**Kick-off: ceiling-mounted six-axis robot arm**

A firm that rents out automation cells needs a small six-axis robot arm that hangs from the cell's ceiling, for assembly, packing and machine loading. Its arms change site every few months. Two fitters put them up, and people new to robots run them. Plan for 1,500 a year.

- Reach: 600 mm from the first axis to the wrist centre.
- Payload: 3 kg, with 3 g on it in fast moves.
- Every joint turns at 400°/s or more. The arm swings at least 150° each way about the vertical.
- Repeatability: ±0.03 mm.
- Mass: 30 kg at most.
- Stretched straight down, the tool flange stays within 1,000 mm of the ceiling plate. Shoulder and arm are at most 180 mm wide, to pass the cell's frame.
- The ceiling plates exist: four M8 on a 107 mm square, and two 6 mm dowels 80 mm apart, 58 mm ahead of the centre.
- Tool flange to ISO 9409-1-31.5-4-M5. The customer's cabinet feeds 200 V servo motors.
- Dry indoor cells, IP40.
- Grippers need at least eight signal wires and three 4 mm air lines at the outer half of the arm.
- Users will run the three main joints into the ends of their travel. At full drive torque that must do no harm; at full speed it may cost one cheap part.
- Fitters must reach motors and wiring while the arm hangs.
- 20,000 hours of two-shift work before an overhaul.

Factory cost should stay under 6,000 euros without the cabinet.

We have our own milling, turning, grinding, sheet-metal, welding and assembly shops. Regular suppliers cover forgings, extrusions, pressings, castings of every usual kind, plastics, gears, coatings, circuit boards and cable sets.

---

## What 3 kg at 600 mm asks of the joints

I set J2 68 mm ahead of J1 and make the upper arm 266 mm long. The forearm is also 266 mm, and its axis passes 20 mm beside J3. Reach is 68 + 266 + √(266² + 20²) = 601 mm. The flange lies 58.5 mm beyond the wrist centre.

At 3 g the payload pulls with 90 N. Stretched out, that is 90 × 0.59 = 53 Nm at J2, and the links' own weight adds an estimated 21 Nm. The links' own acceleration comes on top, with 96 − 74 = 22 Nm left for it at J2 and 44 − 35 = 9 Nm at J3. Whether that is enough must be worked out from the links' inertia; if not, 3 g needs stronger drives.

| Axis | Motor | Overall ratio | Speed, °/s | Asked at 3 g, Nm | Rated / peak, Nm |
|---|---|---|---|---|---|
| J1 | 400 W | 80 | 450 | 59 | 70 / 127 |
| J2 | 400 W | 80 | 450 | 74 | 61 / 96 |
| J3 | 150 W | 69.5 | 514 | 35 | 23 / 44 |
| J4 | 50 W | 65 | 555 | 5 | 7 / 18 |
| J5 | 50 W | 50 | 555 | 5 | 4.8 / 12 |
| J6 | 50 W | 50 | 720 | none, load centred | 3.5 / 8.3 |

Holding full payload still takes an estimated 38 Nm at J2 and 15 Nm at J3, both below the rated torque. A load centred 80 mm beyond the flange asks 29.4 × 0.139 = 4.1 Nm of J5 at rest, but 90 × 0.139 = 12.5 Nm at 3 g, just over its peak. Long tools must move more gently. J5 bears 3 g up to 12 / 90 − 0.0585 = 0.075 m beyond the flange. Will the buyer's loads sit farther out? Then it needs a stronger gear set, and a forearm with room for it.

Strain wave reducers give 50:1 or 80:1 in one stage with almost no backlash, which ±0.03 mm needs. Every motor has a brake, because the arm hangs over people's work.

## Keeping the shoulder under 180 mm

| Choice | Taken | Alternative | Why it loses |
|---|---|---|---|
| J2 motor | beside the reducer, toothed belt: 163 mm wide | in line with the reducer | 149 mm on one side and 81.5 on the other make 230 mm |
| J5 and J6 motors | crosswise in the forearm | behind the elbow, on nested shafts | the shafts would share J4's 14 mm bore with the tool wires |
| Upper arm | hub, waist and fork, bolted | one casting | the harness would be threaded blind; an open hub lets it be laid and tied |
| Base | ductile iron | aluminium | lighter, but less stiff, and 30 kg does not demand it |

The forearm motors weigh 0.46 kg each and cost J3 only 0.46 × 9.81 × (0.154 + 0.193) = 1.6 Nm.

J2, J3 and J5 are forked: driven on one side, with a hollow journal on the other. At J2 the two bearings stand 56 mm apart, so 53 Nm sideways becomes 940 N on each. The upper arm's lower seam has M5 screws 68.5 mm apart; the drive's peak of 96 Nm puts 700 N on each of two, far below their preload.

## Two joints too narrow for a housed reducer

J1, J2, J4 and J6 take housed units with their own crossed rollers. No housed unit of the needed rating fits across the elbow or the wrist. J3 and J5 therefore take bare gear sets in turned housings, each located by a thin ball bearing.

Two dowels share the output torque with the screws. Their holes are held to a position tolerance of 0.02 mm. Some sets may still need picking, so their dowel holes are gauged on receipt.

J6 is driven by a cross shaft on the J5 axis and a pair of 18-tooth mitre gears. Bending the wrist turns J6 slightly, and the controller cancels that.

The motors are short builds made to order; the forearm's are 62 mm long. That ties us to one supplier.

## Cables through turning joints

Loops outside the arm would be snagged on every site. The harness coils once in the base, passes through J1's hollow reducer, and crosses J2 and J3 in braided loops on the side away from the belts. Acetal liners and polyethylene guards keep it off metal edges.

Nine user wires reach a socket on the forearm, and four 4 mm air tubes reach ports on the elbow. The price is tight bending: about 11 mm centre radius at J3, by estimate. That is 11 / 2.8 = 4 diameters of the user cable, where moving cable usually wants 7.5 or more, so J3 needs a wider loop or thinner cables. The harness is a wearing part.

## When a joint overruns

- **J1:** a lug meets a urethane sleeve on a Ø10 steel post. Peak torque gives 127 / 0.0695 = 1.8 kN, 20 mm above the post's seat: 37 Nm, or 370 MPa, which pre-hardened 42CrMo4 bears, as it yields above 650 MPa. The lug covers only 6 mm of the sleeve, which takes 1,800 / (6 × 8) = 38 MPa, over twice what J2's pad does; it must be made larger. A runaway bends the post, which is then replaced.
- **J2:** urethane pads. The single rear pad takes 96 / 0.038 = 2.5 kN, about 15 MPa. It is too small to absorb a crash at full speed, and so is the front pair: the payload alone brings 3 × (0.59 × 7.85)² / 2 = 32 J. Both ends need larger, replaceable buffers, sized from the arm's energy at 450°/s; this may cost some travel.
- **J3:** two Ø10 pins run in a track with a urethane pad at each end. A runaway crushes a pad and drives the pin about 1 mm into the track's end. The elbow is no cheap part, yet slightly thicker pads won't save the joint. The thin ball bearing beside the track bears only about 2 kN, by estimate, and the drive's 44 / 0.0435 = 1.0 kN uses up half. The payload alone brings 3 × (0.325 × 8.97)² / 2 = 13 J, which the other 1.0 kN stops in 13 mm, or 17° at each end. Much longer pads, or buffers farther from the axis, have to be worked out; they will cost travel or room.
- **J4 to J6:** software limits only.

## Shaping 1,500 sets a year

Milling the links from solid would be strong enough, but the hours and chips do not fit 6,000 euros. Permanent moulds with sand cores give hollow links at this volume. Pressure dies would cost more and could not hold those cores.

| Pieces | Material | Process | What it asks of the shape |
|---|---|---|---|
| Base | ductile iron | sand cast, milled | 2 mm stock on cut faces |
| Shoulder, hub, waist, fork, elbow, forearm tube, forearm | A356 | gravity die cast, milled | 1.5° draft, 1.5 mm stock |
| Wrist housing | 6061-T6 | milled from bar | small and nearly solid, so no die |
| Tool flange, journals, caps, gear housings, output hubs | C45 | turned, some ground | fits on one axis cut in one holding |
| Shafts, stop post, stop pins | 42CrMo4 | turned, shafts ground | the shafts' bearing seats end at shoulders |
| Outer covers | ABS | injection moulded | about 2° draft, walls of 1.7 to 3 mm |
| Cable guard, guard floor, screw shield | HDPE | injection moulded | draft |
| Stop pads | TPU | injection moulded | 2° draft |
| Cable sleeves, journal liners | acetal | turned | rounded or chamfered mouths |
| Plates, brackets, shelf | S235 | laser cut, some bent | flat blanks, tapped holes |
| Battery board | FR4 | etched, soldered | – |

Motors, reducers, belts, pulleys, bearings, seals, mitre gears, connectors and screws are bought. One motor plate serves both J5 and J6.

## Building outward, opening overhead

1. Bolt the J1 reducer under the shoulder and set both on the base; add the motor, belt and harness shelf.
2. Slide the hub with its reducer between the shoulder's cheeks, then fit the journal, motor and belt.
3. Lay the harness to the open hub, and close fork and waist over its tail.
4. Hang the elbow with its J4 drive, fit the J3 drive, then the forearm tube; thread the rest of the harness and add the forearm.
5. Hang the bench-built wrist, fit its J5 gear set, journal and motors, tension the belts and close the covers.

Overhead, the connector plate draws off on slack leads and the J1 motor comes out behind it. The others sit behind screwed covers. J4's motor plate encircles the harness, so it stays in until the harness is unthreaded. The harness coil and the battery board lie behind the ceiling face, so changing either means taking the robot down; a new harness also needs the upper arm off. The base therefore needs a screwed hatch in its column, and a cable guard that opens behind it, to reach both; its stiffness must then be worked out anew.

## Against the brief

The J2 and J3 buffers, the larger J1 sleeve, the gentler J3 cable loop, the dowel slot and the base hatch are not yet in the model below, and it can't be released without them. A stronger J5 gear set waits for the buyer's answer.

| Target | Verdict |
|---|---|
| Reach 600 mm | met, 601 mm |
| 3 kg at 3 g | to be worked out, then tested: peak torque covers the load at the flange face and the links' weight, but perhaps not their acceleration; J5 falls just short with a load 80 mm farther out |
| 400°/s; ±150° | met: slowest 450°/s; ±170° |
| ±0.03 mm | to be tested |
| 30 kg | met, 27 kg |
| 1,000 mm drop; 180 mm width | met, 906 mm at the flange centre; 163 mm |
| Ceiling plate | M8 holes on 107 mm and dowel holes 80 mm apart match, but both dowel holes are round; one must become a slot |
| Tool flange, 200 V | met: four M5 on 31.5 mm; 200 V motors |
| Two fitters | not shown: 27 kg overhead; the base has four M8 threads for lifting eyes, the lifting gear is to be worked out |
| IP40 | to be tested |
| Eight wires, three air lines | met, nine and four |
| Overrun at full torque | J1's post holds by hand sum; its urethane sleeve is too small; the larger one and the J2 and J3 pads to be tested |
| Overrun at full speed | J2 and J3 missed; J1's post and the new J2 and J3 stops to be crash tested |
| Access while hanging | partly missed: motors and their plugs are reached, the harness coil and battery board are not |
| 20,000 h | to be tested; cross-shaft bearing estimated at 30,000 h at half speed, the reducers' cam bearings still to be worked out, the harness is the main doubt |
| 6,000 euros | not costed, suppliers' prices to be added up first; served by permanent moulds, laser-cut plate and the shared motor plate |

design.py (build123d, millimetres) builds the pieces and their assembly, and ends with product, the parts list, where each made piece names the folder of its shop programs. Its other words: bodies: what moves as one, the first standing still; joins: how the copies of a body hold; joints: a tree, each at 0 in the pose drawn; couples: gears, screws, belts and cables; order: each copy with the way it comes from, and how far; show: about six seconds of the product at work; stands: false if it is held, hung or bolted down; mounted: what a wall, door or bench holds; yearly: how many are made in a year; spec: the ratings, loads, sizes and flows of such a product; drives: what moves each axis; tools: tool points with their payload; unit: two parts of one bought reducer or screw; harnesses: wires and cables with their ends, holds and runs, cut to length; tolerances: datums, sizes and fits that matter, by piece. Part 1 of 5:

FILE: design.py
"""Six-axis industrial arm, 600 mm reach, hung from a ceiling.

Each joint is a braked servo motor, a toothed belt and a strain wave reducer inside hollow castings: an iron base and aluminium links.
Every link is drawn upright in its own frame: x forward, y to the left, z along the link.
"""
from collections import defaultdict, namedtuple
from contextlib import contextmanager
from functools import cache
from math import acos, atan2, cos, degrees, hypot, pi, radians, sin, sqrt, tan

from build123d import *


# ---------------------------------------------------------------- skeleton
J2_AHEAD, J2_HEIGHT = 68, 315
UPPER_ARM = 266
ELBOW_OFFSET, FOREARM = 20, 266
FLANGE_FACE = 58.5
CEILING = 907
POSE = {"J1": -46, "J2": 3, "J3": 76.5, "J4": 46, "J5": 0, "J6": 0}
LIMITS = {"J1": (-170, 170), "J2": (-160, 65), "J3": (-61, 205), "J4": (-200, 200), "J5": (-135, 135), "J6": (-360, 360)}

# ---------------------------------------------------------------- shop practice
STOCK, SAND_STOCK = 1.5, 2  # on die-cast and sand-cast faces that are machined
CAST_FILLET = 2
DRAFT, PAD_DRAFT = 1.5, 2
LEAD_IN = 0.4
EDGE_BREAK = 0.3  # of the base's cut edges; those of the aluminium castings are tumbled. Neither is drawn
DOWEL_SLOT = (6, 1.6)  # length and corner radius
SLIP, PRESS = 0.02, 0.02  # on a diameter: the play of a pilot, and the interference of a large bearing ring or a dowel
LIGHT_PRESS, HEAVY_PRESS, PUSH_FIT = 0.004, 0.03, 0.1  # of a small bearing's inner ring (k5 shaft), of a stop pin, and of a soft cap or sleeve
RING_PLAY, END_FLOAT = 0.006, 0.1  # of a ring that slides or is bonded (H6 bore, g5 shaft); along a pair of flanged bearings
DRILL_POINT = 140
PITCH = {2.5: 0.45, 3: 0.5, 4: 0.7, 5: 0.8, 6: 1, 8: 1.25, 16: 1}
CLEAR = {2.5: 2.9, 3: 3.4, 4: 4.5, 5: 5.5, 6: 6.6, 8: 9}
CAP_HEAD = {2.5: (4.5, 2), 3: (5.5, 2.5), 4: (7, 3), 5: (8.5, 4), 6: (10, 5)}  # ISO 4762: head, key
BUTTON_HEAD = {2.5: (4.7, 1.4, 1.5), 3: (5.7, 1.65, 2), 4: (7.6, 2.2, 2.5), 5: (9.5, 2.75, 3), 6: (10.5, 3.3, 4)}  # ISO 7380: head, height, key
WASHER = {3: (3.2, 7, 0.5), 4: (4.3, 9, 0.8), 6: (6.4, 12, 1.6)}  # ISO 7089
COUNTERSINK = 6.72  # ISO 10642 M3

# Machined features. "on" is the plane of the mouth, and its normal points out of the metal.
Flat = namedtuple("Flat", "name on at w h")
Pocket = namedtuple("Pocket", "name on at w h r depth")
Bore = namedtuple("Bore", "name on at d depth fit eased", defaults=[False, False])  # fit: bored, with a lead-in; eased: the lead-in alone
Boss = namedtuple("Boss", "name on d around depth")  # left standing at the origin, in a ring groove
Track = namedtuple("Track", "name on r start end w depth")  # a round-ended groove about the origin
Backface = namedtuple("Backface", "name on d bore")
Drilled = namedtuple("Drilled", "name on at d depth")
Reamed = namedtuple("Reamed", "name on at d depth")
Tapped = namedtuple("Tapped", "name on at d depth")
CENTRE = [(0, 0)]


def polar(r, angle):
    return r * cos(radians(angle)), r * sin(radians(angle))


def circle_of(d, count, start=0):
    return [polar(d / 2, start + 360 * k / count) for k in range(count)]


def grid(us, vs):
    return [(u, v) for u in us for v in vs]


def both(v):
    return -v, v


def mirrored(half):
    """A closed outline from its half on the +v side."""
    return [*half, *[(u, -v, *r) for u, v, *r in reversed(half) if v]]


def top(z, x=0):
    return Plane((x, 0, z), (1, 0, 0), (0, 0, 1))


def under(z, x=0):
    return Plane((x, 0, z), (1, 0, 0), (0, 0, -1))


def rear(x):
    """Looks backward; its coordinates are (z, y)."""
    return Plane((x, 0, 0), (0, 0, 1), (-1, 0, 0))


def front(x):
    """Looks forward; its coordinates are (z, -y)."""
    return Plane((x, 0, 0), (0, 0, 1), (1, 0, 0))


def side(y, x=0, z=0, lean=0, out=None):
    """Looks sideways from the axis at (x, z); u runs down the link, leaning back by lean."""
    return Plane((x, y, z), (-sin(radians(lean)), 0, -cos(radians(lean))), (0, out or y, 0))


def rear_edge(plane, v):
    """The rear edge of a cheek that is drawn on plane; its coordinates are (-u, y)."""
    return Plane(plane.origin + plane.y_dir * v, -plane.x_dir, plane.y_dir)


# ---------------------------------------------------------------- drives
Motor = namedtuple("Motor", "frame flange stator brake encoder cap pilot pcd screw screws shaft reach plate")
MOTOR_400 = Motor(60, 6, 58, 26, 20, 44, 50, 70, 4, 4, 14, 24.5, 4)
MOTOR_150 = Motor(40, 5, 56, 22, 18, 31, 30, 46, 3, 4, 8, 18.5, 3)
MOTOR_50 = Motor(38, 5, 29, 13, 20, 31, 30, 45, 3, 2, 8, 10.5, 3)
WATTS = {"J1": 400, "J2": 400, "J3": 150, "J4": 50, "J5": 50, "J6": 50}
MOTORS = {joint: {400: MOTOR_400, 150: MOTOR_150, 50: MOTOR_50}[watts] for joint, watts in WATTS.items()}
SHAFT_FLAT = 0.5
SOCKET_BLOCK, SOCKET_BLOCK_W, SOCKET_WALL = 9, 26, 0.8
# Each motor has three sockets, so that no 200 V contact shares a housing with 24 V or 5 V; the nearest lie 6 mm apart
Socket = namedtuple("Socket", "plug at rise w h depth")
SOCKETS = {"motor": Socket("Micro-Fit 2x2", -8.5, 0.5, 7.3, 7.3, 6.2), "encoder": Socket("JST GH 5", 2.7, 2, 8, 4.6, 3.2), "brake": Socket("JST GH 2", 9.9, 2, 4.3, 4.6, 3.2)}

BELT_PITCH, BELT_BACK, PITCH_LINE = 3, 1.2, 0.38  # 3GT synchronous belt, slit to width
GROOVE_R, GROOVE_DEPTH, GROOVE_TIP = 0.85, 1.14, 0.25  # 3GT pulley groove
Belt = namedtuple("Belt", "driver driven length width plane")
BELTS = {"J1": Belt(40, 64, 357, 12, 128.5), "J2": Belt(36, 36, 300, 9, 64), "J3": Belt(38, 33, 336, 6, 64),
         "J4": Belt(26, 33, 150, 4, 45.2), "J5": Belt(40, 40, 345, 4, -34.5), "J6": Belt(26, 26, 225, 4, 29.6)}
PULLEY_SPARE, PULLEY_SEAT, PULLEY_RIM = 1.4, 0.5, 0.8
# Set screws sit in a hub beside the teeth, toward the shaft's end (1) or its root (-1). Where a cover leaves no room for a hub, the bore is a D.
Hub = namedtuple("Hub", "d length way rim", defaults=[0])
MOTOR_HUBS = {"J1": Hub(24, 5.5, 1, PULLEY_RIM), "J2": Hub(24, 5.5, 1, PULLEY_RIM), "J3": Hub(14, 4.5, -1, PULLEY_RIM)}
DRIVEN_HUBS = {"J1": Hub(50, 5.5, -1), "J2": Hub(22, 5.5, 1), "J4": Hub(28, 4.5, -1), "J5": Hub(12, 4.5, 1)}


def pulley_d(teeth):
    return round(teeth * BELT_PITCH / pi - 2 * PITCH_LINE, 2)


def centres(joint):
    belt = BELTS[joint]
    straight = belt.length - (belt.driver + belt.driven) * BELT_PITCH / 2
    return round((straight + sqrt(straight ** 2 - 2 * ((belt.driven - belt.driver) * BELT_PITCH / pi) ** 2)) / 4, 1)


Bolts = namedtuple("Bolts", "pcd count start d tapped")
# Housed cup reducers: z = 0 is the output face, and the input lies toward +z.
Cup = namedtuple("Cup", "body flange flange_t length nose race race_t rollers spigot flex cam recess fixed output o_ring")
CUPS = {"J2": Cup(72, 93, 10, 38, -1, 56, 14, (8.8, 3), 20, 50, (25.5, 33.8), 54, Bolts(82, 8, 22.5, 5, True), Bolts(32, 8, 22.5, 6, True), (70, 1.5)),
        "J6": Cup(44, 44, 19.4, 17, 5, 28, 7, (4.7, 1.8), 7, 28, (9.8, 13.3), 30, Bolts(37, 4, 45, 2.5, False), Bolts(13, 4, 45, 3, True), None)}
# No housed unit fits the elbow or the wrist. They take bare gear sets: a size 17 long cup, and a size 14 short cup; the rings have a register for the cap, to order
GearSet = namedtuple("GearSet", "flange flange_t length boss boss_t spigot flex cam cam_hub recess fixed output o_ring")
SETS = {"J3": GearSet(60, 7, 27, 27.2, 3, 10, 43, (19.8, 25.7), 15, 45, Bolts(54, 8, 22.5, 3, False), Bolts(19, 6, 0, 5, False), (47, 1)),
        "J5": GearSet(50, 5, 11.5, 23, 1.4, 11, 35, (6.3, 10.2), 5.3, 36, Bolts(45, 6, 30, 2.5, False), Bolts(17, 6, 0, 3, False), (38, 1))}
GEARS = CUPS | SETS
OUTPUT_DOWELS = {"J3": (3, 8, 21.5), "J5": (3, 6, 17), "J6": (3, 6, 13)}  # diameter, length and distance of the two; half lies in the link
DOWEL_ZONE = 0.02  # position of their holes to the link's pilot bore
DIAPHRAGM, CUP_RELIEF, REGISTER, RECESS_PLAY = 0.5, 0.6, 0.9, 0.1
SPIGOT, UNIT_SEAL = 1.5, 2
# Hollow hat reducers: z = 0 is the face of the large flange, and the small one lies toward +z.
Hat = namedtuple("Hat", "flange flange_t flange_pilot small length small_pilot race flex shaft bore ends outer inner o_ring")
HATS = {"J1": Hat(110, 12, (60, 5), 90, 25, (68, 6), 84, 62, 38, 29, (-4, 51.5), Bolts(102, 8, 22.5, 4, False), Bolts(77, 8, 22.5, 5, True), (90, 1.5)),
        "J4": Hat(70, 12, (36, 6), 54, 24, (36, 4), 50, 35, 20, 14, (-21.7, 27), Bolts(64, 8, 22.5, 3, False), Bolts(44, 8, 22.5, 3, True), (55, 1))}
Sleeve = namedtuple("Sleeve", "d bore length flange flange_t bolts")
SLEEVES = {"J1": Sleeve(27.5, 24, 63, 57, 2.5, Bolts(49, 3, 0, 3, True)), "J4": Sleeve(13.2, 10.2, 52, 34, 2, Bolts(27, 3, 0, 2.5, True))}

Bearing = namedtuple("Bearing", "name bore d width flange flange_t", defaults=[0, 0])
F6801, F698 = Bearing("F6801", 12, 21, 5, 23, 1.1), Bearing("F698", 8, 19, 6, 22, 1.5)
F695, MF106, MR84 = Bearing("F695", 5, 13, 4, 15, 1), Bearing("MF106", 6, 10, 3, 11.2, 0.6), Bearing("MR84", 4, 8, 3)
B6810, B6808, B6803 = Bearing("6810", 50, 65, 7), Bearing("6808", 40, 52, 7), Bearing("6803", 17, 26, 5)
B6707, B6705 = Bearing("6707", 35, 44, 5), Bearing("6705", 25, 32, 4)
ABUTMENT = 2  # on a diameter, of a shoulder that touches one ring only
Wave = namedtuple("Wave", "width thick free newtons")  # strip, free height, and force at the fitted height
WAVE_FITTED, WAVES, WAVE_WASHERS = 1.5, 5, {B6810: Wave(4, 0.55, 2.7, 195), B6808: Wave(3.3, 0.45, 2.5, 145), B6803: Wave(2, 0.2, 2, 40)}
# Input shafts, along the reducer's z: the span of the cap's bearings, the cam's seat and its screw, and the outer end.
# A housed reducer's shaft runs in a pair; a gear set's in one beside the belt, and in a pilot bearing on the far side of the cam.
Input = namedtuple("Input", "bearing span seat screw end cap_t")
INPUTS = {"J2": Input(F6801, (34.8, 51.3), 10, 6, 67.5, 4.5), "J3": Input(F698, (24, 30), 10, 0, 36.5, 1.5),
          "J5": Input(F695, (10.7, 14.7), 6.5, 0, 23, 1.2), "J6": Input(MF106, (14.3, 32.5), 6, 3, 39, 0)}
CAP_HUB = 2  # beyond the diameter of the bearing's flange
# A gear set's housing reaches through the cheek to a bearing on the link's boss; the output hub clamps that bearing, and centres the cup and the pilot bearing.
Housing = namedtuple("Housing", "bearing d bore tip flange_t rim seal")  # tip: its end, along the reducer's z; rim: round the ring; seal: bore, diameter, width
HOUSINGS = {"J3": Housing(B6707, 48, 45, -6.2, 1.5, (63, 2.5), (48, 55, 4)), "J5": Housing(B6705, 40, 37, -7.5, 1.2, None, (27, 32, 2))}
HUB_DISC, HUB_PILOT, HUB_TOP = 1, (10, 3), 3.5
J2_CAP_D, J2_CAP_BOLTS, J2_CAP_RING = 70, Bolts(62, 4, 0, 3, False), (54, 1)
CARRIER_SEAT, CARRIER_HUB, CARRIER_BOLTS, CARRIER_GRIP = 3, 15.5, Bolts(23, 4, 45, 2.5, False), 2.5
MITRE_MODULE, MITRE_TEETH, MITRE_FACE, MITRE_BACK, MITRE_HUB, MITRE_BORE, MITRE_SCREW = 0.8, 18, 3, 12.5, 11, 5, 10.4
CROSS_SPAN, CROSS_ENDS = (12.5, 26.4), (6, 32.1)
# Journals that carry the free side of a fork: bore, collar behind the bearing, pilot, flange and its screws, and the levels along the axis.
# The bearing is pressed on at the bench and passes through the pilot's bore.
Journal = namedtuple("Journal", "bearing bore collar pilot flange bolts tip shoulder seat flange_t")
JOURNALS = {"J2": Journal(B6810, 45, 54, 66, 78, Bolts(72, 6, 30, 3, False), 37, 44, 51, 2.5),
            "J3": Journal(B6808, 36, 43, 53, 66, Bolts(59, 4, 45, 3, False), 35, 42, 48, 2),
            "J5": Journal(B6803, F695.d + RING_PLAY, 19.5, 27, 40, Bolts(33.5, 4, 0, 2.5, False), 13.5, 17.5, 23.3, 2)}
COLLAR = 1.5
# Acetal liners keep the harness off the J2 and J3 journals: a bell mouth, and a brim over the screw heads
LINER_WALL, LINER_RISE, LINER_BRIM, LINER_MOUTH, JOURNAL_MOUTH = 1.5, 1.8, 1.2, 10, 3


def holes_of(bolts):
    return circle_of(*bolts[:3])


def hole_and_slot(face, spots, depth, d=4):
    """Takes two dowels that stand apart along v: the hole locates, and the slot clocks whatever their distance."""
    return [Reamed("dowel", face, spots[:1], d, depth), Pocket("dowel slot", face, spots[1:], d + SLIP, *DOWEL_SLOT, depth)]


def output_dowels(joint, face, through=0):
    d, length, apart = OUTPUT_DOWELS[joint]
    return Reamed("reducer dowels", face, circle_of(apart, 2, 90), d - PRESS, through or length / 2)


def output_boss(joint, face, well):
    """The link's seat for a gear set's bearing, and the shoulder behind it."""
    bearing, tip = HOUSINGS[joint].bearing, HOUSINGS[joint].tip
    return [Boss("bearing boss", face, bearing.bore - RING_PLAY, well, bearing.width),
            Boss("bearing shoulder", face.offset(-bearing.width), bearing.bore + ABUTMENT, well, 0.5 - tip - HUB_DISC - bearing.width)]


# ---------------------------------------------------------------- base
FOOT, FOOT_T, FOOT_R, FOOT_HOLES, FOOT_SEAT = 132, 14, 9, 107, 9
DATUM_PAD = (72, 68)  # width and face of the foot's front pad
COLUMN_D, COLUMN_SEAM, COLUMN_TOP = 122, 117, 163
COLUMN = [(0, 8), (62.5, 8), (62.5, 13.5), (59.5, 17), (COLUMN_D / 2 + 0.6, COLUMN_SEAM - 0.4), (COLUMN_D / 2, COLUMN_SEAM),
          (COLUMN_D / 2, COLUMN_TOP + SAND_STOCK), (0, COLUMN_TOP + SAND_STOCK)]
BOX_REAR, BOX_HALF, BOX_STEP = -145, 59.5, 161
BOX = [(BOX_REAR - SAND_STOCK - 1, 2.5), (-10, 2.5), (-10, BOX_STEP + 0.5), (-76, BOX_STEP + 0.5), (-76, 158), (-80, 155.5), (BOX_REAR - SAND_STOCK - 1, 155.5)]
BOX_BLEND = [(-17.5, BOX_HALF - 0.1), (-7, 60.4)]  # where the box's sides run into the column
RECESS = [(42, -61, 57, 6), (56.5, -77, 81, 8), (60, -83, 88, 9)]  # y, rear edge, top edge, corner radius
LIFT_BOSS_AT, LIFT_BOSS_PITCH, LIFT_BOSS_W, LIFT_BOSS_Y = (-6.5, 100), 53, 20, 64
LIFT_HOLES, LIFT_THREAD, LIFT_BACKING = grid([0], both(LIFT_BOSS_PITCH / 2)), 15, 42  # for DIN 580 M8 eye bolts
DECK = (141, 148)
COLUMN_ROOM = [(0, -SAND_STOCK), (51, -SAND_STOCK), (51, 16), (51.5, 22), (51.5, 141.5, 4), (43, 141.5), (42, 139.2), (32, 139.2), (32, 150),
               (54.5, 150, 3), (54.5, COLUMN_TOP + SAND_STOCK), (0, COLUMN_TOP + SAND_STOCK)]
BOX_ROOM_HALF, BOX_ROOM = 51, (10, 146)
NECK_ROOM = [(-90, 51), (-85, 51), (-64, 35), (-30, 35)]
J1_MOTOR_FACE = 116
LID_AT, LID_SIZE, LID_SEAT, WINDOW_SIZE = (-110.5, 0), (61, 110), 151.5, (47, 100)
SHELF_Z, SHELF_HOLES = 56, grid([0], both(45.5))
BOTTOM_D, BOTTOM_SEAT, BOTTOM_RELIEF = 122, 5, (128, 1.5)
BOTTOM_PLATE, BOTTOM_TAB = 108, 9
# J1 stop: the shoulder's lug meets a urethane sleeve on a tough steel post, which stands free in a slot above its seat.
J1_STOP_R, J1_TRACK_FLOOR, J1_TRACK_W, J1_LUG_TIP = 69.5, 157.5, 16, 161
J1_POST_D, J1_POST_SEAT, J1_POST_TOP, J1_POST_SLOT, J1_BUMPER = 10, (126, 144), 167, (12, 28), (8, 13, 8)

BOTTOM_SCREWS = Tapped("bottom plate", under(BOTTOM_SEAT), circle_of(111, 6), 3, 6.5)
PLATE_SCREWS = Tapped("connector plate", rear(BOX_REAR), [*grid((10, 147), both(53)), *grid([78.5], both(55))], 4, 10)
LID_SCREWS = Tapped("belt lid", top(LID_SEAT, LID_AT[0]), grid(both(26.5), both(30)), 3, 7)
J1_PLATE_SCREWS = Tapped("motor plate", top(J1_MOTOR_FACE, -centres("J1")), grid((-21, 1), both(43)), 4, 12)
SHELF_SCREWS = Tapped("harness shelf", under(SHELF_Z), SHELF_HOLES, 4, 10)
J1_FIXED_SCREWS = Drilled("reducer", top(DECK[1]), holes_of(HATS["J1"].inner), CLEAR[5], 9)
J1_STOP_POST = Reamed("stop post", top(J1_POST_SEAT[1]), [(-J1_STOP_R, 0)], J1_POST_D, J1_POST_SEAT[1] - J1_POST_SEAT[0] + 2)
BASE_WORK = [
    Flat("mounting face", under(0), (0, 0), FOOT + 6, FOOT + 6),
    Bore("relief", under(0), CENTRE, *BOTTOM_RELIEF),
    Bore("bottom plate rebate", under(BOTTOM_RELIEF[1]), CENTRE, BOTTOM_D, BOTTOM_SEAT - BOTTOM_RELIEF[1]),
    Bore("shelf pads", under(SHELF_Z - 2), grid([0], both(44)), 13, 2),
    Drilled("mounting bolts M8", under(0), grid(both(FOOT_HOLES / 2), both(FOOT_HOLES / 2)), CLEAR[8], FOOT_T + 1),
    Reamed("locating dowels", under(0), grid([58], both(40)), 6, 8),
    BOTTOM_SCREWS, SHELF_SCREWS,
    Flat("column rim", top(COLUMN_TOP), (0, 0), COLUMN_D + 4, COLUMN_D + 4),
    Bore("reducer well", top(COLUMN_TOP), CENTRE, 113, COLUMN_TOP - DECK[1]),
    Bore("reducer pilot", top(DECK[1]), CENTRE, HATS["J1"].small_pilot[0], 9, True),
    Backface("seat of the reducer screws", under(DECK[0]), 87, HATS["J1"].small_pilot[0]),
    Track("stop track", top(BOX_STEP + 1), J1_STOP_R, 100, 260, J1_TRACK_W, BOX_STEP + 1 - J1_TRACK_FLOOR),
    Pocket("stop post slot", top(J1_TRACK_FLOOR), J1_STOP_POST.at, *J1_POST_SLOT, 5.5, J1_TRACK_FLOOR - J1_POST_SEAT[1]),
    Pocket("lid rebate", top(LID_SEAT + 5), [LID_AT], LID_SIZE[0] + 0.6, LID_SIZE[1] + 0.6, 6.5, 5),
    Pocket("window and motor ledges", top(LID_SEAT), [LID_AT], *WINDOW_SIZE, 6.5, LID_SEAT - J1_MOTOR_FACE),
    J1_FIXED_SCREWS, J1_STOP_POST, LID_SCREWS, J1_PLATE_SCREWS,
    Flat("datum pad", front(DATUM_PAD[1]), (FOOT_T / 2, 0), FOOT_T + 6, DATUM_PAD[0] + 4),
    Flat("connector face", rear(BOX_REAR), (79, 0), 160, 124), PLATE_SCREWS,
    *[feature for way in both(1) for feature in (
        Flat("lifting boss", side(way * LIFT_BOSS_Y, *LIFT_BOSS_AT), (0, 0), 24, 80),
        Pocket("bolt seats", side(way * (FOOT / 2 + 0.5), 0, FOOT_SEAT + 5), grid([0], both(56)), 10, 29, 3.5, 22),  # for ISO 7089 M8 washers
        Tapped("lifting eyes", side(way * LIFT_BOSS_Y, *LIFT_BOSS_AT), LIFT_HOLES, 8, LIFT_THREAD))],
]

THIN_SHEET, SHEET, THICK_SHEET = 1.5, 2, 3
CONNECTOR_PLATE = (78.5, 150, 118)  # middle, height, width
GLANDS_AT, GLAND_THREAD, GLAND_NUT = [(72, 37), (46, 37)], 20, 22
GLAND_PLATE_AT, GLAND_PLATE, GLAND_PLATE_HOLES = (59, 18), (58, 64), [(35, -9), (83, -9), (35, 20), (83, 20)]
AIR_AT = grid([21], (-44.5, -33.5, 33.5, 44.5))
USER_AT, RELEASE_AT, BATTERY_AT = (138, -24), (101, 31), (95, -41)
HATCH_AT, HATCH, HATCH_HOLES = (102, -38), (44, 26), [(119, -44), (119, -32)]
GLAND_WINDOW = [(38, 44, 4, (59, 17)), (54, 24, 6, (59, 37))]  # passes the gland nuts and the cables' plugs
HOLDER_T, HOLDER_HOLES = 2, [(84.5, -29.5), (109, -45)]
# IEC 60807-3: the user socket has shell size E and the brake release socket size A, so that neither takes the other's plug
Shell = namedtuple("Shell", "at pins pitch")
DSUBS, JACK_POST = {"D-sub socket": Shell(USER_AT, 9, 25), "Release socket": Shell(RELEASE_AT, 15, 33.3)}, 5
CELL_D, CELL_LENGTH, CELL_CAP = 14.5, 25.2, 3  # IEC 14250
PLATE_EARTHS = {"plate earth": (112, -12), "screen earth": (95, -2)}
BOARD_AT, BOARD, BOARD_HOLES, BOARD_T, BOARD_GAP = (24, 0), (28, 56), grid([0], both(24)), 1.6, 5
TIE_HOLES, TIE_FOOT, TIE_W, TIE_BACK, TIE_AT = grid([0], both(7.5)), (7, 22), 6, 7, 12.5
TIE_GAP, TIE_EAR = 5, (3, 2.5)  # each cable tie lies between two pairs of ears
TIE_TIP = TIE_GAP / 2 + TIE_EAR[0]
TIE_TONGUE = TIE_AT + TIE_TIP
SHELF = [(40, 27, 4), (18, 47.5, 4), (5, 50.3, 4), (-5, 50.3, 4), (-18.5, 47.5, 3), (-18.5, 31, 2), (-34, 31), (-34, 32.5), (-37, 32.5, 1.5), (-37, 25, 1.5), (13, 25, 5),
         (13, TIE_W / 2)]
SHELF_TONGUE, EARTH_AT = 4.5, (24, -35)
# A smooth polyethylene cup and its floor hold the J1 coil off the casting, the pulley and the shelf; they are oval, to pass the shelf's lugs and the lifting bosses
GUARD, GUARD_RISE, GUARD_ROUND, GUARD_FEET, GUARD_FOOT = (98, 81), 55, 9, grid(both(13), both(44.5)), (8, 5)
GUARD_MOUTH, GUARD_LIP = 40, 4.5  # the floor's hole, and the depth of its rounded lip

# ---------------------------------------------------------------- shoulder
SKIRT_D, SKIRT_BOTTOM, SHOULDER_FLOOR = 121, 164, (173, 182)
CHEEK_LEAN, CHEEK_LENGTH, CHEEK_R, CHEEK_WAIST = 34.5, 100, 49.5, 41.5
CHEEK_INNER, CHEEK_FLOOR, CHEEK_FACE, CHEEK_RIM = 45, 51, 66, 3.3
CHEEK_BOSSES = grid((0, CHEEK_LENGTH), both(44.5))
SHOULDER_BACK = -34
BARREL = [(-33, 190), (45, 190), (60, 214, 20), (59, 251, 14), (21, 274), (16, 275.4), (11.3, 277.5), (-12, 277.5), (-33, 256)]
BARREL_ROOM = [(-36, SHOULDER_FLOOR[1]), (28, SHOULDER_FLOOR[1], 6), (54, 216, 14), (54, 248, 10), (14, 273.5), (-1, 273.5), (-10, 260), (-36, 260)]  # the roof's rear edge is a beam behind the J2 stop
BACK_OPENING = [(-70, SHOULDER_FLOOR[1]), (SHOULDER_BACK + 0.5, SHOULDER_FLOOR[1]), (SHOULDER_BACK + 0.5, 250), (-11.5, 272), (-11.5, 285), (-70, 285)]
STOP_LUG, STOP_LUG_HALF = [(58, 164.5), (63, 164.5), (63, J1_LUG_TIP), (75, J1_LUG_TIP), (75, 178), (58, 204)], 5


def cheek(y, out=None):
    return side(y, J2_AHEAD, J2_HEIGHT, CHEEK_LEAN, out)


J1_OUTPUT_SCREWS = Tapped("reducer", under(SHOULDER_FLOOR[0]), holes_of(HATS["J1"].outer), 4, 10.5)
J2_FIXED_SCREWS = Drilled("reducer", cheek(CHEEK_FLOOR), holes_of(CUPS["J2"].fixed), CLEAR[5], 8)
J2_CAP_SCREWS = Tapped("bearing cap", cheek(CHEEK_FLOOR), holes_of(J2_CAP_BOLTS), 3, 8)
J2_PLATE_SCREWS = Tapped("motor plate", cheek(CHEEK_FLOOR), grid([centres("J2") + u for u in both(37.5)], both(10)), 4, 8)
J2_JOURNAL_SCREWS = Tapped("journal", cheek(-CHEEK_FLOOR), holes_of(JOURNALS["J2"].bolts), 3, 8)
SHOULDER_EARTH = Tapped("earth", cheek(-CHEEK_FLOOR), [(48, -26)], 3, 8)
CHEEK_STRAP_AT, CHEEK_BRACKET_AT = (48, 0, 0), (130, 12, -90)  # u, v, direction
CHEEK_STRAP_SCREWS = Tapped("tie strap", cheek(-54), [(CHEEK_STRAP_AT[0], CHEEK_STRAP_AT[1] + v) for _, v in TIE_HOLES], 3, 10)
CHEEK_BRACKET_SCREWS = Tapped("tie bracket", cheek(-CHEEK_FLOOR), [(CHEEK_BRACKET_AT[0] + v, CHEEK_BRACKET_AT[1]) for _, v in TIE_HOLES], 3, 8.5)
CHEEK_COVER_SCREWS = [Tapped("cover", cheek(y), CHEEK_BOSSES, 3, 7) for y in both(CHEEK_FACE)]
BACK_COVER_SCREWS = Tapped("rear cover", rear(SHOULDER_BACK), [*grid([196], both(50)), *grid([224], both(38))], 3, 7)
CHEEK_EDGE_SCREWS = Tapped("cable clamps", rear_edge(cheek(0, 1), CHEEK_R - 0.07), grid((0, -CHEEK_LENGTH), [50]), 3, 5)
SHOULDER_WORK = [
    Bore("skirt rim", under(SKIRT_BOTTOM - 2), CENTRE, SKIRT_D + 2, 2),
    Bore("reducer well", under(SKIRT_BOTTOM), CENTRE, 112, SHOULDER_FLOOR[0] - SKIRT_BOTTOM),
    Bore("reducer pilot", under(SHOULDER_FLOOR[0]), CENTRE, HATS["J1"].flange_pilot[0], 11, True),
    J1_OUTPUT_SCREWS,
    *[Flat("cover face", cheek(y), (CHEEK_LENGTH / 2, 0), 204, 104) for y in (CHEEK_FACE, -CHEEK_FACE)],
    Bore("cap seat", cheek(CHEEK_FLOOR + 2), CENTRE, J2_CAP_D + 1, 2),
    Bore("screw seats", cheek(CHEEK_FLOOR + 2), J2_FIXED_SCREWS.at, 9, 2),
    Bore("O-ring recess", cheek(CHEEK_FLOOR), CENTRE, J2_CAP_RING[0] + 2.7 * J2_CAP_RING[1], 0.8 * J2_CAP_RING[1]),
    Bore("cap pilot", cheek(CHEEK_FLOOR - 0.8 * J2_CAP_RING[1]), CENTRE, CUPS["J2"].recess, 7.2, True),
    Backface("reducer seat", cheek(CHEEK_INNER, -1), 94, CUPS["J2"].recess),
    Pocket("motor plate seat", cheek(CHEEK_FLOOR + 2), [(centres("J2"), 0)], 93, 63, 20, 2),
    Pocket("motor window", cheek(CHEEK_FLOOR + 2), [(centres("J2") + 0.5, 0)], 62.5, 61, 6.5, 13.5),
    J2_FIXED_SCREWS, J2_CAP_SCREWS, J2_PLATE_SCREWS,
    Bore("journal seat", cheek(-CHEEK_FLOOR - 2), CENTRE, JOURNALS["J2"].flange + 1, 2),
    Bore("journal pilot", cheek(-CHEEK_FLOOR), CENTRE, JOURNALS["J2"].pilot, 8, True),
    Pocket("strap seat", cheek(-56), [CHEEK_STRAP_AT[:2]], 14, 28, 4.5, 2),
    Pocket("bracket seat", cheek(-CHEEK_FLOOR - 2), [(CHEEK_BRACKET_AT[0] - 2.5, CHEEK_BRACKET_AT[1] - 3)], 29, 16, 3.5, 2),
    Pocket("earth seat", cheek(-CHEEK_FLOOR - 2), [(u + 5, v) for u, v in SHOULDER_EARTH.at], 22, 12, 4.5, 2),
    J2_JOURNAL_SCREWS, SHOULDER_EARTH, CHEEK_STRAP_SCREWS, CHEEK_BRACKET_SCREWS, *CHEEK_COVER_SCREWS, CHEEK_EDGE_SCREWS,
    Bore("rear cover pads", rear(SHOULDER_BACK - 2), BACK_COVER_SCREWS.at, 10, 2), BACK_COVER_SCREWS,
]

COVER_WALL, COVER_DRAFT, COVER_ROUND = 2, 2, 6
WALL_FILLET, BOSS_FILLET = 2.5, 1  # of the covers' inside corners
SIDE_COVER_WALL = 3  # the harness loops slide on these covers
SHOULDER_COVER = (5.5, 15.5, 34)  # skirt, height, radius of the flat top
BACK_COVER_PLAN = [(-62.5, 0), (-62, 27), (-42, 43.5), (-10, 44.6)]
BACK_COVER_RIBS = [(54, 5, 212), (3, 50, 196), (8, 9, 203)]  # height, width, level
BACK_COVER_BLEND, BACK_COVER_CREASE = 3.5, 216  # round of the hood's edges; level at which the side creases start
BACK_COVER_SIDE = [(-66, 183.5), (-8, 181.7), (-8, 279.5), (-37, 261.5, 150), (-66, 238)]

# ---------------------------------------------------------------- upper arm: hub, waist and fork
ARM_REAR, ARM_FRONT, ARM_HALF = -54.5, 27.5, 44
HUB_R = 52
SEAM_TILT, SEAMS = 10, (54, 118.5)
HUB_PLUG_AT = (-45, 29)
HUB_WALL = (-1, 7)
NECK_SECTIONS = [(0, 77, 70, 31), (12, 81, 75, 29), (23, 96, 88, 17), (36, 126, 108, 12)]  # from the neck: distance, depth, width, radius
NECK_ROOM_SECTIONS = [(0, 66, 60, 26), (17, 66, 62, 25), (35, 62, 58, 22)]
SEAM_BOLTS = (grid((-38.5, 30), both(36)), grid((-27, 41.5), both(36)))
SEAM_DOWELS = (grid([-4], both(37)), grid([7], both(37)))
SEAM_FLANGE, PLUG_LEVEL = 7, 178
FORK_LEAN, FORK_LENGTH, FORK_R, FORK_CROWN = 8.3, 104, 40, 147
FORK_INNER, FORK_FLOOR, FORK_SEAT, FORK_FACE, FORK_RIM = 43.5, 48.5, 49.5, 58, 3
FORK_BOSSES = grid((0, FORK_LENGTH - 8), both(36.5))
SCOOP_ANGLE, SCOOP_WALL = 120.5, 3
SCOOP = [(40, 42.8, 130), (66, 42.8, 66), (84, 42.8, 44), (115, 55, 26)]  # along the forearm: distance from J3, depth below its axis, radius
ARM_COVER = (7, 15, 30.5)
# J2 stops: at these angles the hub's pad lies flat on a land of the shoulder, and the waist on two pads
J2_STOPS, J2_PAD = (-161.5, 66.3), (11, 16, 5)
J2_PAD_X, J2_PAD_AT, FRONT_PADS_AT = ARM_REAR + 2.5, (38, 33), grid([69], both(8.5))
# J3 stops: two pins of the fork run in a track of the elbow, which has a urethane pad at each end. A runaway at full speed (17 J) crushes the pad
# and seats the pin 1 mm in the track's end at 15 kN, 4.6 degrees on and before the forearm reaches the fork
J3_STOPS, J3_STOP_R, J3_TRACK_ENDS, J3_TRACK_W, J3_TRACK_FLOOR = (-62, 205.5), 43.5, (-168, 126), 14, 36.5
J3_PAD_T, J3_PAD_REACH = 5, 1  # height; from the centre of the track's end to that of the pin
STOP_PIN, STOP_PIN_HEAD, STOP_PIN_SEAT, STOP_PIN_TIP = 10, (13, 2), 57, 37
J3_PAD_ANGLE = degrees(J3_PAD_REACH / J3_STOP_R)
J3_PINS_AT = [polar(J3_STOP_R, end - way * J3_PAD_ANGLE + 90 - FORK_LEAN - stop) for end, stop, way in zip(J3_TRACK_ENDS, J3_STOPS, both(1))]


def seam(level, out=1):
    """A joint face of the waist, in the upper arm's frame."""
    x_dir, z_dir = Vector(*polar(1, SEAM_TILT)), Vector(*polar(1, 90 + SEAM_TILT))
    return Plane((z_dir.X * level, 0, z_dir.Y * level), (x_dir.X, 0, x_dir.Y), (z_dir.X * out, 0, z_dir.Y * out))


def on_seam(x, level):
    """Where the line at x meets a joint face, in the upper arm's frame."""
    return x, (level + x * sin(radians(SEAM_TILT))) / cos(radians(SEAM_TILT))


def in_waist(x, level):
    """The same point in the waist's own frame."""
    return (x + level * sin(radians(SEAM_TILT))) / cos(radians(SEAM_TILT)), level


def fork(y, out=None):
    return side(y, 0, UPPER_ARM, FORK_LEAN, out)


def swung(face, angle):
    """A plane of the upper arm in the shoulder's frame, with J2 at angle."""
    return Plane(Pos(J2_AHEAD, 0, J2_HEIGHT) * Rot(0, -angle, 0) * face.location)


FRONT_PAD_SEAT, REAR_PAD_LAND = swung(rear(ARM_FRONT + J2_PAD[2]), J2_STOPS[0]), swung(rear(J2_PAD_X - J2_PAD[2]), J2_STOPS[1])
J2_OUTPUT_SCREWS = Drilled("reducer", side(HUB_WALL[1]), holes_of(CUPS["J2"].output), CLEAR[6], 11)
# A polyethylene cap keeps the J2 loop off the heads of these screws; its stem is pressed into the pilot bore
SHIELD_D, SHIELD_RISE, SHIELD_WALL, SHIELD_STEM = 45.5, 7.7, 1.5, 5
HUB_BRACKET_AT = (-4, 2, -90)
HUB_BRACKET_SCREWS = Tapped("tie bracket", seam(SEAMS[0]), [(HUB_BRACKET_AT[0] + v, HUB_BRACKET_AT[1]) for _, v in TIE_HOLES], 3, 6)
HUB_PLUG_SCREW = Tapped("range stop hole", side(ARM_HALF - 3, *HUB_PLUG_AT), CENTRE, 3, 5)
HUB_WORK = [
    Flat("reducer side", side(ARM_HALF), (-4, 0), 120, 116),
    Bore("flange well", side(ARM_HALF), CENTRE, 94.5, 10),
    Bore("output seat", side(HUB_WALL[1] + 2), CENTRE, 75, 2),
    Bore("output pilot", side(HUB_WALL[1]), CENTRE, CUPS["J2"].spigot, 10, True),
    J2_OUTPUT_SCREWS,
    Bore("range stop seat", side(ARM_HALF, *HUB_PLUG_AT), CENTRE, 9, 3), HUB_PLUG_SCREW,
    Flat("bearing side", side(-ARM_HALF), (-4, 0), 120, 116),
    Bore("bearing seat", side(-ARM_HALF), CENTRE, B6810.d + SLIP, B6810.width + WAVE_FITTED, True),
    Bore("screw seat", side(HUB_WALL[0] - 2), CENTRE, 48, 2),
    Flat("joint face", seam(SEAMS[0]), (-4, 0), 90, 96),
    Tapped("waist", seam(SEAMS[0]), SEAM_BOLTS[0], 5, 10.5), Reamed("dowels", seam(SEAMS[0]), SEAM_DOWELS[0], 4 - PRESS, 4), HUB_BRACKET_SCREWS,
    Pocket("stop pad seat", rear(J2_PAD_X - 3), [J2_PAD_AT], J2_PAD[0] + 0.2, J2_PAD[1] + 0.2, 2.1, 3),
]
WAIST_WORK = [
    Flat("lower joint face", under(SEAMS[0]), (-4, 0), 90, 96),
    Drilled("lower bolts", under(SEAMS[0]), SEAM_BOLTS[0], CLEAR[5], 20),
    Drilled("driver access", under(SEAMS[0]), SEAM_BOLTS[1][:2], 7, 30), *hole_and_slot(under(SEAMS[0]), SEAM_DOWELS[0][::-1], 5),
    Flat("upper joint face", top(SEAMS[1]), (7, 0), 90, 96),
    Drilled("upper bolts", top(SEAMS[1]), SEAM_BOLTS[1], CLEAR[5], 20),
    Drilled("driver access", top(SEAMS[1]), SEAM_BOLTS[0][2:], 7, 30), *hole_and_slot(top(SEAMS[1]), SEAM_DOWELS[1], 5),
    *[Pocket("bolt pocket", side(y / abs(y) * (ARM_HALF + 0.5), x, level + way * (SEAM_FLANGE + 8)), CENTRE, 16, 18, 3.2, 13.5)
      for level, way, bolts in zip(SEAMS, (1, -1), SEAM_BOLTS) for x, y in bolts],
]
J3_FIXED_SCREWS = Tapped("reducer", fork(FORK_SEAT), holes_of(SETS["J3"].fixed), 3, 7.5)
J3_PLATE_SLOTS = [*grid([-28], both(12)), *grid([-2], both(27))]  # from the motor's axis
J3_PLATE_SCREWS = Tapped("motor plate", fork(FORK_SEAT), [(centres("J3") + u, v) for u, v in J3_PLATE_SLOTS], 3, 7.5)
J3_JOURNAL_SCREWS = Tapped("journal", fork(-JOURNALS["J3"].seat), holes_of(JOURNALS["J3"].bolts), 3, 6)
FORK_STRAP_AT = (46, 16, 0)
FORK_STRAP_SCREWS = Tapped("tie strap", fork(-50.5), [(FORK_STRAP_AT[0], FORK_STRAP_AT[1] + v) for _, v in TIE_HOLES], 3, 8.5)
FORK_COVER_SCREWS = [Tapped("cover", fork(y), FORK_BOSSES, 3, 7) for y in both(FORK_FACE)]
J3_STOP_PINS = Reamed("stop pins", fork(STOP_PIN_SEAT), J3_PINS_AT, STOP_PIN, STOP_PIN_SEAT - FORK_INNER + 1)
FORK_EARTH = Tapped("earth", FORK_STRAP_SCREWS.on, [(46, -16)], 3, 8.5)
FORK_EDGE_SCREWS = Tapped("cable clamps", rear_edge(fork(0, 1), FORK_R), grid((-2, -72, -79), [46.5]), 3, 5.5)
FORK_WORK = [
    Flat("joint face", seam(SEAMS[1], -1), (7, 0), 90, 120),
    Tapped("waist", seam(SEAMS[1], -1), SEAM_BOLTS[1], 5, 10.5), Reamed("dowels", seam(SEAMS[1], -1), SEAM_DOWELS[1], 4 - PRESS, 4),
    Drilled("driver access", seam(SEAMS[1], -1), SEAM_BOLTS[0][2:], 7, 72),
    *[Flat("cover face", fork(y), (FORK_LENGTH / 2, 0), 190, 86) for y in (FORK_FACE, -FORK_FACE)],
    Bore("reducer seat", fork(FORK_FACE), CENTRE, HOUSINGS["J3"].rim[0] + 1, FORK_FACE - FORK_SEAT),
    Bore("reducer pilot", fork(FORK_SEAT), CENTRE, HOUSINGS["J3"].d, 7, True),
    Bore("motor plate pads", fork(FORK_SEAT + 2), J3_PLATE_SCREWS.at, 11, 2),
    Bore("stop pin pads", fork(STOP_PIN_SEAT + 2), J3_PINS_AT, 2 * STOP_PIN + 1, 2),
    Pocket("motor window", fork(FORK_SEAT + 2), [(centres("J3") - 0.5, 0)], 43, 41.5, 5.5, 14),
    J3_FIXED_SCREWS, J3_PLATE_SCREWS, J3_STOP_PINS, FORK_EDGE_SCREWS,
    Bore("journal seat", fork(-JOURNALS["J3"].seat - 2), CENTRE, JOURNALS["J3"].flange + 1, 2),
    Bore("journal pilot", fork(-JOURNALS["J3"].seat), CENTRE, JOURNALS["J3"].pilot, 5.5, True),
    Pocket("strap seat", fork(-52.5), [FORK_STRAP_AT[:2]], 14, 28, 4.5, 2),
    Bore("earth seat", fork(-52.5), FORK_EARTH.at, 12, 2),
    J3_JOURNAL_SCREWS, FORK_EARTH, FORK_STRAP_SCREWS, *FORK_COVER_SCREWS,
]

# ---------------------------------------------------------------- elbow
ELBOW_TAIL, ELBOW_CREASE, ELBOW_TOP, ELBOW_BACK, ELBOW_HALF = -31, 46, 64, -61, 42
ELBOW_SECTION = [(ELBOW_BACK - 0.6, 0), (ELBOW_BACK, 22), (-41, 39.5), (18, 39.5), (36, 24), (36.6, 0)]
ELBOW_TOP_SECTION = [(-59.6, 0), (-59, 21), ELBOW_SECTION[2], (1, 39.5), (20, 23), (20.6, 0)]
ELBOW_ROOM = [(-57, 20, 4), (-40, 35, 4), (16, 35, 4), (32, 22, 3)]
ELBOW_ROOM_TOP = [(-55.5, 19.5, 4), (-40, 35, 4), (5, 35, 4), (22, 21, 3)]
ELBOW_DISC_R, ELBOW_DISC_RISE = 36, 13
ELBOW_DECK, J4_MOTOR_FACE, J3_OUTPUT_FACE, J3_WALL, J3_WELL = 56, 38, 31, 20, 52
J4_POSTS = [(-45, 11), (-45, -11), (8, -25)]
BELT_WINDOW_AT, BELT_WINDOW = (-8, 47.5), 16  # to guide the J4 belt and gauge its tension
TAIL_BOSSES = [(-47, 27), (-47, -27), (22, 29), (22, -29)]
BACK_BOSSES_Z, BACK_BOSS_PITCH, BACK_BOSS_W, BACK_BOSS_FACE = (9, 30), 27, 8, -62.5
LAMP_AT, PORTS_AT = (-10, -13), grid((-15.5, -6.5), (2.5, 11.5))
PORT_WALL, PORT_REACH = -55, (4.5, 13.5)
ELBOW_TIE_X, ELBOW_TIE_LEGS, ELBOW_TIE_LEVELS = -22, (0, -24), (-40, -24)
ELBOW_TIE_DROPS = [J4_MOTOR_FACE - z + TIE_TIP for z in ELBOW_TIE_LEVELS]

J3_BOSS = side(J3_OUTPUT_FACE - HUB_DISC)
J3_OUTPUT_SCREWS = Tapped("reducer", J3_BOSS, holes_of(SETS["J3"].output), 5, 11.7)
J3_DOWELS = output_dowels("J3", J3_BOSS)
J4_FIXED_SCREWS = Tapped("reducer", top(ELBOW_TOP, -ELBOW_OFFSET), holes_of(HATS["J4"].outer), 3, 9)
J4_PLATE_SCREWS = Tapped("motor plate", under(J4_MOTOR_FACE + MOTOR_50.plate), [(x, -y) for x, y in J4_POSTS], 3, 8)
TAIL_SCREWS = Tapped("cover", under(ELBOW_TAIL), TAIL_BOSSES, 3, 7)
ELBOW_EARTH = Tapped("earth", under(ELBOW_TAIL), [(-33, -28.5)], 3, 7)
ELBOW_WORK = [
    Flat("cover face", under(ELBOW_TAIL), (-12, 0), 104, 90),
    Bore("motor posts", under(J4_MOTOR_FACE + 1), [(-44, 10), (-44, -10), (8, 22.5)], 17, 2),
    Pocket("seats of the air elbows", under(ELBOW_TAIL), [(PORT_WALL + 9, -7)], 18, 31, 6.5, 31),
    TAIL_SCREWS, ELBOW_EARTH, J4_PLATE_SCREWS,
    Flat("forearm face", top(ELBOW_TOP), (-ELBOW_OFFSET, 0), 90, 86),
    Bore("reducer pilot", top(ELBOW_TOP, -ELBOW_OFFSET), CENTRE, HATS["J4"].flange_pilot[0], 9, True), J4_FIXED_SCREWS,
    *[Flat("side disc", side(y), (-10, 0), 92, 88) for y in (ELBOW_HALF, -ELBOW_HALF)],
    Bore("seal seat", side(ELBOW_HALF), CENTRE, *HOUSINGS["J3"].seal[1:], eased=True),
    Bore("reducer well", side(ELBOW_HALF), CENTRE, J3_WELL, ELBOW_HALF - J3_BOSS.origin.Y), *output_boss("J3", J3_BOSS, J3_WELL),
    Bore("output pilot", J3_BOSS, CENTRE, HUB_PILOT[0], 11, True), J3_OUTPUT_SCREWS, J3_DOWELS,
    Track("stop track", side(ELBOW_HALF), J3_STOP_R, *J3_TRACK_ENDS, J3_TRACK_W, ELBOW_HALF - J3_TRACK_FLOOR),
    Bore("belt window", side(-ELBOW_HALF, *BELT_WINDOW_AT), CENTRE, BELT_WINDOW, 8),
    Bore("bearing seat", side(-ELBOW_HALF), CENTRE, B6808.d + SLIP, B6808.width + WAVE_FITTED, True),
    Flat("mounting bosses", rear(BACK_BOSS_FACE), (6, 0), 64, 44),
    Tapped("valve mounts", rear(BACK_BOSS_FACE), grid(BACK_BOSSES_Z, both(BACK_BOSS_PITCH / 2)), 3, 7),
    Tapped("air ports", rear(BACK_BOSS_FACE), PORTS_AT, 5, 9.5), Tapped("lamp", rear(BACK_BOSS_FACE), [LAMP_AT], 8, 8.5),
]
TAIL_PROFILE = [(-62, 2), (-60, -10), (-38, -29), (-8, -38), (22, -30), (38, -10)]  # from the cover's rim

# ---------------------------------------------------------------- forearm and wrist
TUBE_ENDS, TUBE_HALF, TUBE_CORNER_D = (-201, -141), (39.5, 40), 85
TUBE_COLLAR = (11, 0.5)  # length and rise
TUBE_BULKHEAD = (-178, -173)
TUBE_SCOOP_R, TUBE_SCOOP_AT = 50, (86, -165)
FORE_FLANGE, FORE_HALF, FORE_R, FORE_ROOT = -136, 27, 32, 36.5
FORE_GAP, FORE_BOSS_Y, FORE_BOSSES = 22.7, 18.5, (54, 49)
THROAT = [(40, 45), (-68, 45), (-57, 24.5), (-43, 10, 12)]  # (z, x) of the gap that the wrist swings in
WEDGE = [(-142, 39, 23, 19), (-121, 47, 22, 8), (-114, 38, 21, 8)]  # z, crest, half width at root and crest
J5_MOTOR_FACE, J6_MOTOR_FACE, J5_SEAT, J5_OUTPUT_FACE, J6_OUTPUT_FACE = -FORE_HALF, 22.4, -23.8, -18.5, 45
WRIST_PLATE, WRIST_PLATE_SLOTS = (38, 57), grid(both(8), both(24.5))

FORE_COVER_HOLES = [(-28, 0), *grid([0], both(28)), *grid([52], both(29.5)), *grid([130], both(32))]
ACCESS_FACE, ACCESS_AT, ACCESS = 35.5, (-89, 0), (46, 48)
CLIP_AT, WEDGE_SCREW_AT, WEDGE_SCREW_SEAT = (-89, 20.5), (40, -121), 13

J5_FIXED_SCREWS = Tapped("reducer", side(J5_SEAT), holes_of(SETS["J5"].fixed), 2.5, 6)
J5_JOURNAL_SCREWS = Tapped("journal", side(JOURNALS["J5"].seat), holes_of(JOURNALS["J5"].bolts), 2.5, 6.5)
J5_PLATE_SCREWS = Tapped("motor plate", side(J5_MOTOR_FACE, 0, -centres("J5")), WRIST_PLATE_SLOTS, 3, 10.5)
J6_PLATE_SCREWS = Tapped("motor plate", side(J6_MOTOR_FACE, 0, -centres("J6")), WRIST_PLATE_SLOTS, 3, 8.5)
FORE_COVER_SCREWS = [Tapped("cover", side(y), FORE_COVER_HOLES, 2.5, 5.5) for y in both(FORE_HALF)]
ACCESS_SCREWS = Tapped("access plate", front(ACCESS_FACE), [(-73.5, -19), (-108, -19), CLIP_AT], 2.5, 6)
WEDGE_SCREWS = [Tapped("cable clamps", side(y, *WEDGE_SCREW_AT), CENTRE, 3, 5) for y in both(WEDGE_SCREW_SEAT)]
FORE_BOLTS, FORE_DOWELS = grid(both(18), both(33)), grid([0], both(34))
FORE_BRACKET_AT = (0, 11, -90)
FORE_BRACKET_SCREWS = Tapped("tie bracket", under(TUBE_ENDS[1]), [(v, FORE_BRACKET_AT[1]) for _, v in TIE_HOLES], 3, 9)
FORE_EARTH = Tapped("earth", under(TUBE_ENDS[1]), [(10, -21)], 3, 7)
J4_OUTPUT_SCREWS = Drilled("reducer", under(TUBE_BULKHEAD[0]), holes_of(HATS["J4"].inner), CLEAR[3], 8)
TUBE_SCREWS = Tapped("forearm", top(TUBE_ENDS[1]), FORE_BOLTS, 4, 9)
TUBE_WORK = [
    Flat("elbow end", under(TUBE_ENDS[0]), (0, 0), 86, 86),
    Bore("flange well", under(TUBE_ENDS[0]), CENTRE, 72, 15.5),
    Bore("output seat", under(TUBE_BULKHEAD[0] - 2), CENTRE, 57, 2),
    Bore("output pilot", under(TUBE_BULKHEAD[0]), CENTRE, HATS["J4"].small_pilot[0], 7.5, True), J4_OUTPUT_SCREWS,
    Flat("forearm end", top(TUBE_ENDS[1]), (0, 0), 86, 86),
    Bore("screw seat", top(TUBE_BULKHEAD[1] + 2), CENTRE, 52, 2),
    TUBE_SCREWS, Reamed("dowels", top(TUBE_ENDS[1]), FORE_DOWELS, 4 - PRESS, 4),
]
FOREARM_WORK = [
    *[Flat("cover face", side(y), (50.5, 0), 171, 80) for y in (FORE_HALF, -FORE_HALF)],
    Bore("journal seat", side(FORE_HALF), CENTRE, JOURNALS["J5"].flange + 1, FORE_HALF - JOURNALS["J5"].seat),
    Bore("journal pilot", side(JOURNALS["J5"].seat), CENTRE, JOURNALS["J5"].pilot, 6.5, True),
    Pocket("motor plate seat", side(FORE_HALF), [(centres("J6"), 0)], 40.6, 58.5, 9, FORE_HALF - J6_MOTOR_FACE),
    J5_JOURNAL_SCREWS, J6_PLATE_SCREWS,
    Bore("reducer seat", side(-FORE_HALF), CENTRE, SETS["J5"].flange, FORE_HALF + J5_SEAT, True),
    Bore("reducer pilot", side(J5_SEAT), CENTRE, HOUSINGS["J5"].d, 6, True),
    J5_FIXED_SCREWS, J5_PLATE_SCREWS, *FORE_COVER_SCREWS,
    *[Bore("clamp seat", holes.on.offset(7), CENTRE, 7.5, 7) for holes in WEDGE_SCREWS], *WEDGE_SCREWS,
    Flat("joint face", under(TUBE_ENDS[1]), (0, 0), 86, 86),
    Drilled("tube screws", under(TUBE_ENDS[1]), FORE_BOLTS, CLEAR[4], 7), *hole_and_slot(under(TUBE_ENDS[1]), FORE_DOWELS, 6.5), FORE_BRACKET_SCREWS, FORE_EARTH,
    Pocket("access plate seat", front(ACCESS_FACE + 2), [ACCESS_AT], ACCESS[0] + 3, ACCESS[1] + 12, 4.5, 2),
    Pocket("access window", front(ACCESS_FACE), [(-84, 1)], 28, 28, 4.5, 6.5), ACCESS_SCREWS,
]
FORE_COVER_WALL = 1.7
CREASE_FILLET, RECESS_FILLET, SKIRT_FILLET, RECESS_ROOT = 4, 1.5, 1.3, FORE_COVER_WALL / 2  # of the forearm covers' inside corners
# Sections of the forearm covers: distance from the wrist axis, height, half width of the flat top
LEFT_COVER = [(-34, 8, 29), (9, 8, 29), (26, 9.5, 29), (69, 17.5, 27), (73, 19.5, 22), (92, 19.5, 22), (139, 12.7, 22)]
RIGHT_COVER = [(-34, 13, 24), (9, 13, 24), (24, 14, 24), (69, 18.5, 23), (73, 19.5, 22), (92, 19.5, 22), (139, 12.7, 22)]
RIGHT_COVER_DOME = (26, 17.5)  # over the J5 pulley's hub
RIGHT_COVER_RELIEF, RIGHT_COVER_SEAT = 6.2, 8  # over the J5 ring and its screws, and the level of the three cover screws round them
COVER_RECESS, USER_SOCKET_AT, USER_SOCKET = (72, 45, 5, 8.6), (15, 13.2), (15, 6.4)  # end, length, edge, floor; v and height; window
USER_WINDOW_DEPTH = 4  # through the wall and the fillet behind it

WRIST_R, WRIST_HALF, WRIST_SHOULDER, WRIST_TOP, NOSE_D = 30.5, 17.5, 25.5, 28, 44
WRIST_PLAN = [(-WRIST_R, 8), (-21, WRIST_HALF), (21, WRIST_HALF), (WRIST_R, 8)]
J5_BOSS = side(-WRIST_HALF)
J5_OUTPUT_SCREWS = Tapped("reducer", J5_BOSS, holes_of(SETS["J5"].output), 3, 6.5)
J5_DOWELS = output_dowels("J5", J5_BOSS)
CARRIER_SCREWS = Tapped("bearing cap", top(WRIST_TOP - CARRIER_SEAT), holes_of(CARRIER_BOLTS), 2.5, 6.2)
J6_FIXED_SCREWS = Tapped("reducer", top(WRIST_TOP), holes_of(CUPS["J6"].fixed), 2.5, 6.5)
WRIST_WORK = [
    Bore("bearing seat", side(WRIST_HALF), CENTRE, B6803.d + SLIP, B6803.width + WAVE_FITTED, True),
    Bore("gear room", side(WRIST_HALF - B6803.width - WAVE_FITTED), CENTRE, 21, 7.5),
    *output_boss("J5", J5_BOSS, HOUSINGS["J5"].d + 1),
    Bore("output pilot", J5_BOSS, CENTRE, HUB_PILOT[0], 22, True), J5_OUTPUT_SCREWS, J5_DOWELS,
    Bore("carrier seat", top(WRIST_TOP), CENTRE, CUPS["J6"].recess, CARRIER_SEAT, True),
    Bore("pinion room", top(WRIST_TOP - CARRIER_SEAT), CENTRE, 16.2, 23), J6_FIXED_SCREWS, CARRIER_SCREWS,
]
FLANGE_D, FLANGE_T, FLANGE_HUB, FLANGE_RECESS, FLANGE_FLOOR, FLANGE_PCD = 40, 8, 26, 20, 3.5, 31.5  # ISO 9409-1-31.5-4-M5
FLANGE_PILOT = CUPS["J6"].spigot + SLIP  # bored easy, as two dowels enter with the bought spigot
J6_DOWELS = output_dowels("J6", top(J6_OUTPUT_FACE + FLANGE_FLOOR), FLANGE_FLOOR + 1)
FLANGE_WORK = [
    Tapped("tool screws", top(FLANGE_FACE), circle_of(FLANGE_PCD, 4, 45), 5, FLANGE_T + 1.7),
    Reamed("tool dowel", top(FLANGE_FACE), circle_of(FLANGE_PCD, 1), 5, FLANGE_T + 1),
    Drilled("reducer screws", top(J6_OUTPUT_FACE + FLANGE_FLOOR), holes_of(CUPS["J6"].output), CLEAR[3], FLANGE_FLOOR + 1), J6_DOWELS,
]


# ================================================================ sketches and features
def outline(points):
    """A polygon; a third number rounds that corner."""
    flat = [p[:2] for p in points]
    turning = sum(a[0] * b[1] - a[1] * b[0] for a, b in zip(flat, flat[1:] + flat[:1]))
    with BuildSketch() as sketch:
        Polygon(*(flat if turning > 0 else flat[::-1]), align=None)
        for u, v, *radius in points:
            if radius:
                fillet(sketch.vertices().sort_by_distance((u, v, 0))[0], radius[0])
    return sketch.sketch


def rounded(w, h, r=0, at=(0, 0)):
    with BuildSketch() as sketch:
        with Locations(at):
            RectangleRounded(w, h, r) if r else Rectangle(w, h)
    return sketch.sketch


def discs(d, at=CENTRE):
    with BuildSketch() as sketch:
        with Locations(*at):
            Circle(d / 2)
    return sketch.sketch


def oblong(between, width, at=(0, 0), turn=0):
    with BuildSketch() as sketch:
        with Locations(at):
            SlotCenterToCenter(between, width, rotation=turn)
    return sketch.sketch


def arc_slot(r, start, end, width):
    with BuildSketch() as sketch:
        with BuildLine(mode=Mode.PRIVATE):
            middle = CenterArc((0, 0), r, start, end - start)
        SlotArc(middle, width)
    return sketch.sketch


def hexagon(across_flats):
    return outline(circle_of(across_flats / cos(radians(30)), 6))


def inset(sketch, by):
    if not by:
        return sketch
    with BuildSketch() as smaller:
        add(sketch)
        offset(amount=-by, kind=Kind.INTERSECTION)
    return smaller.sketch
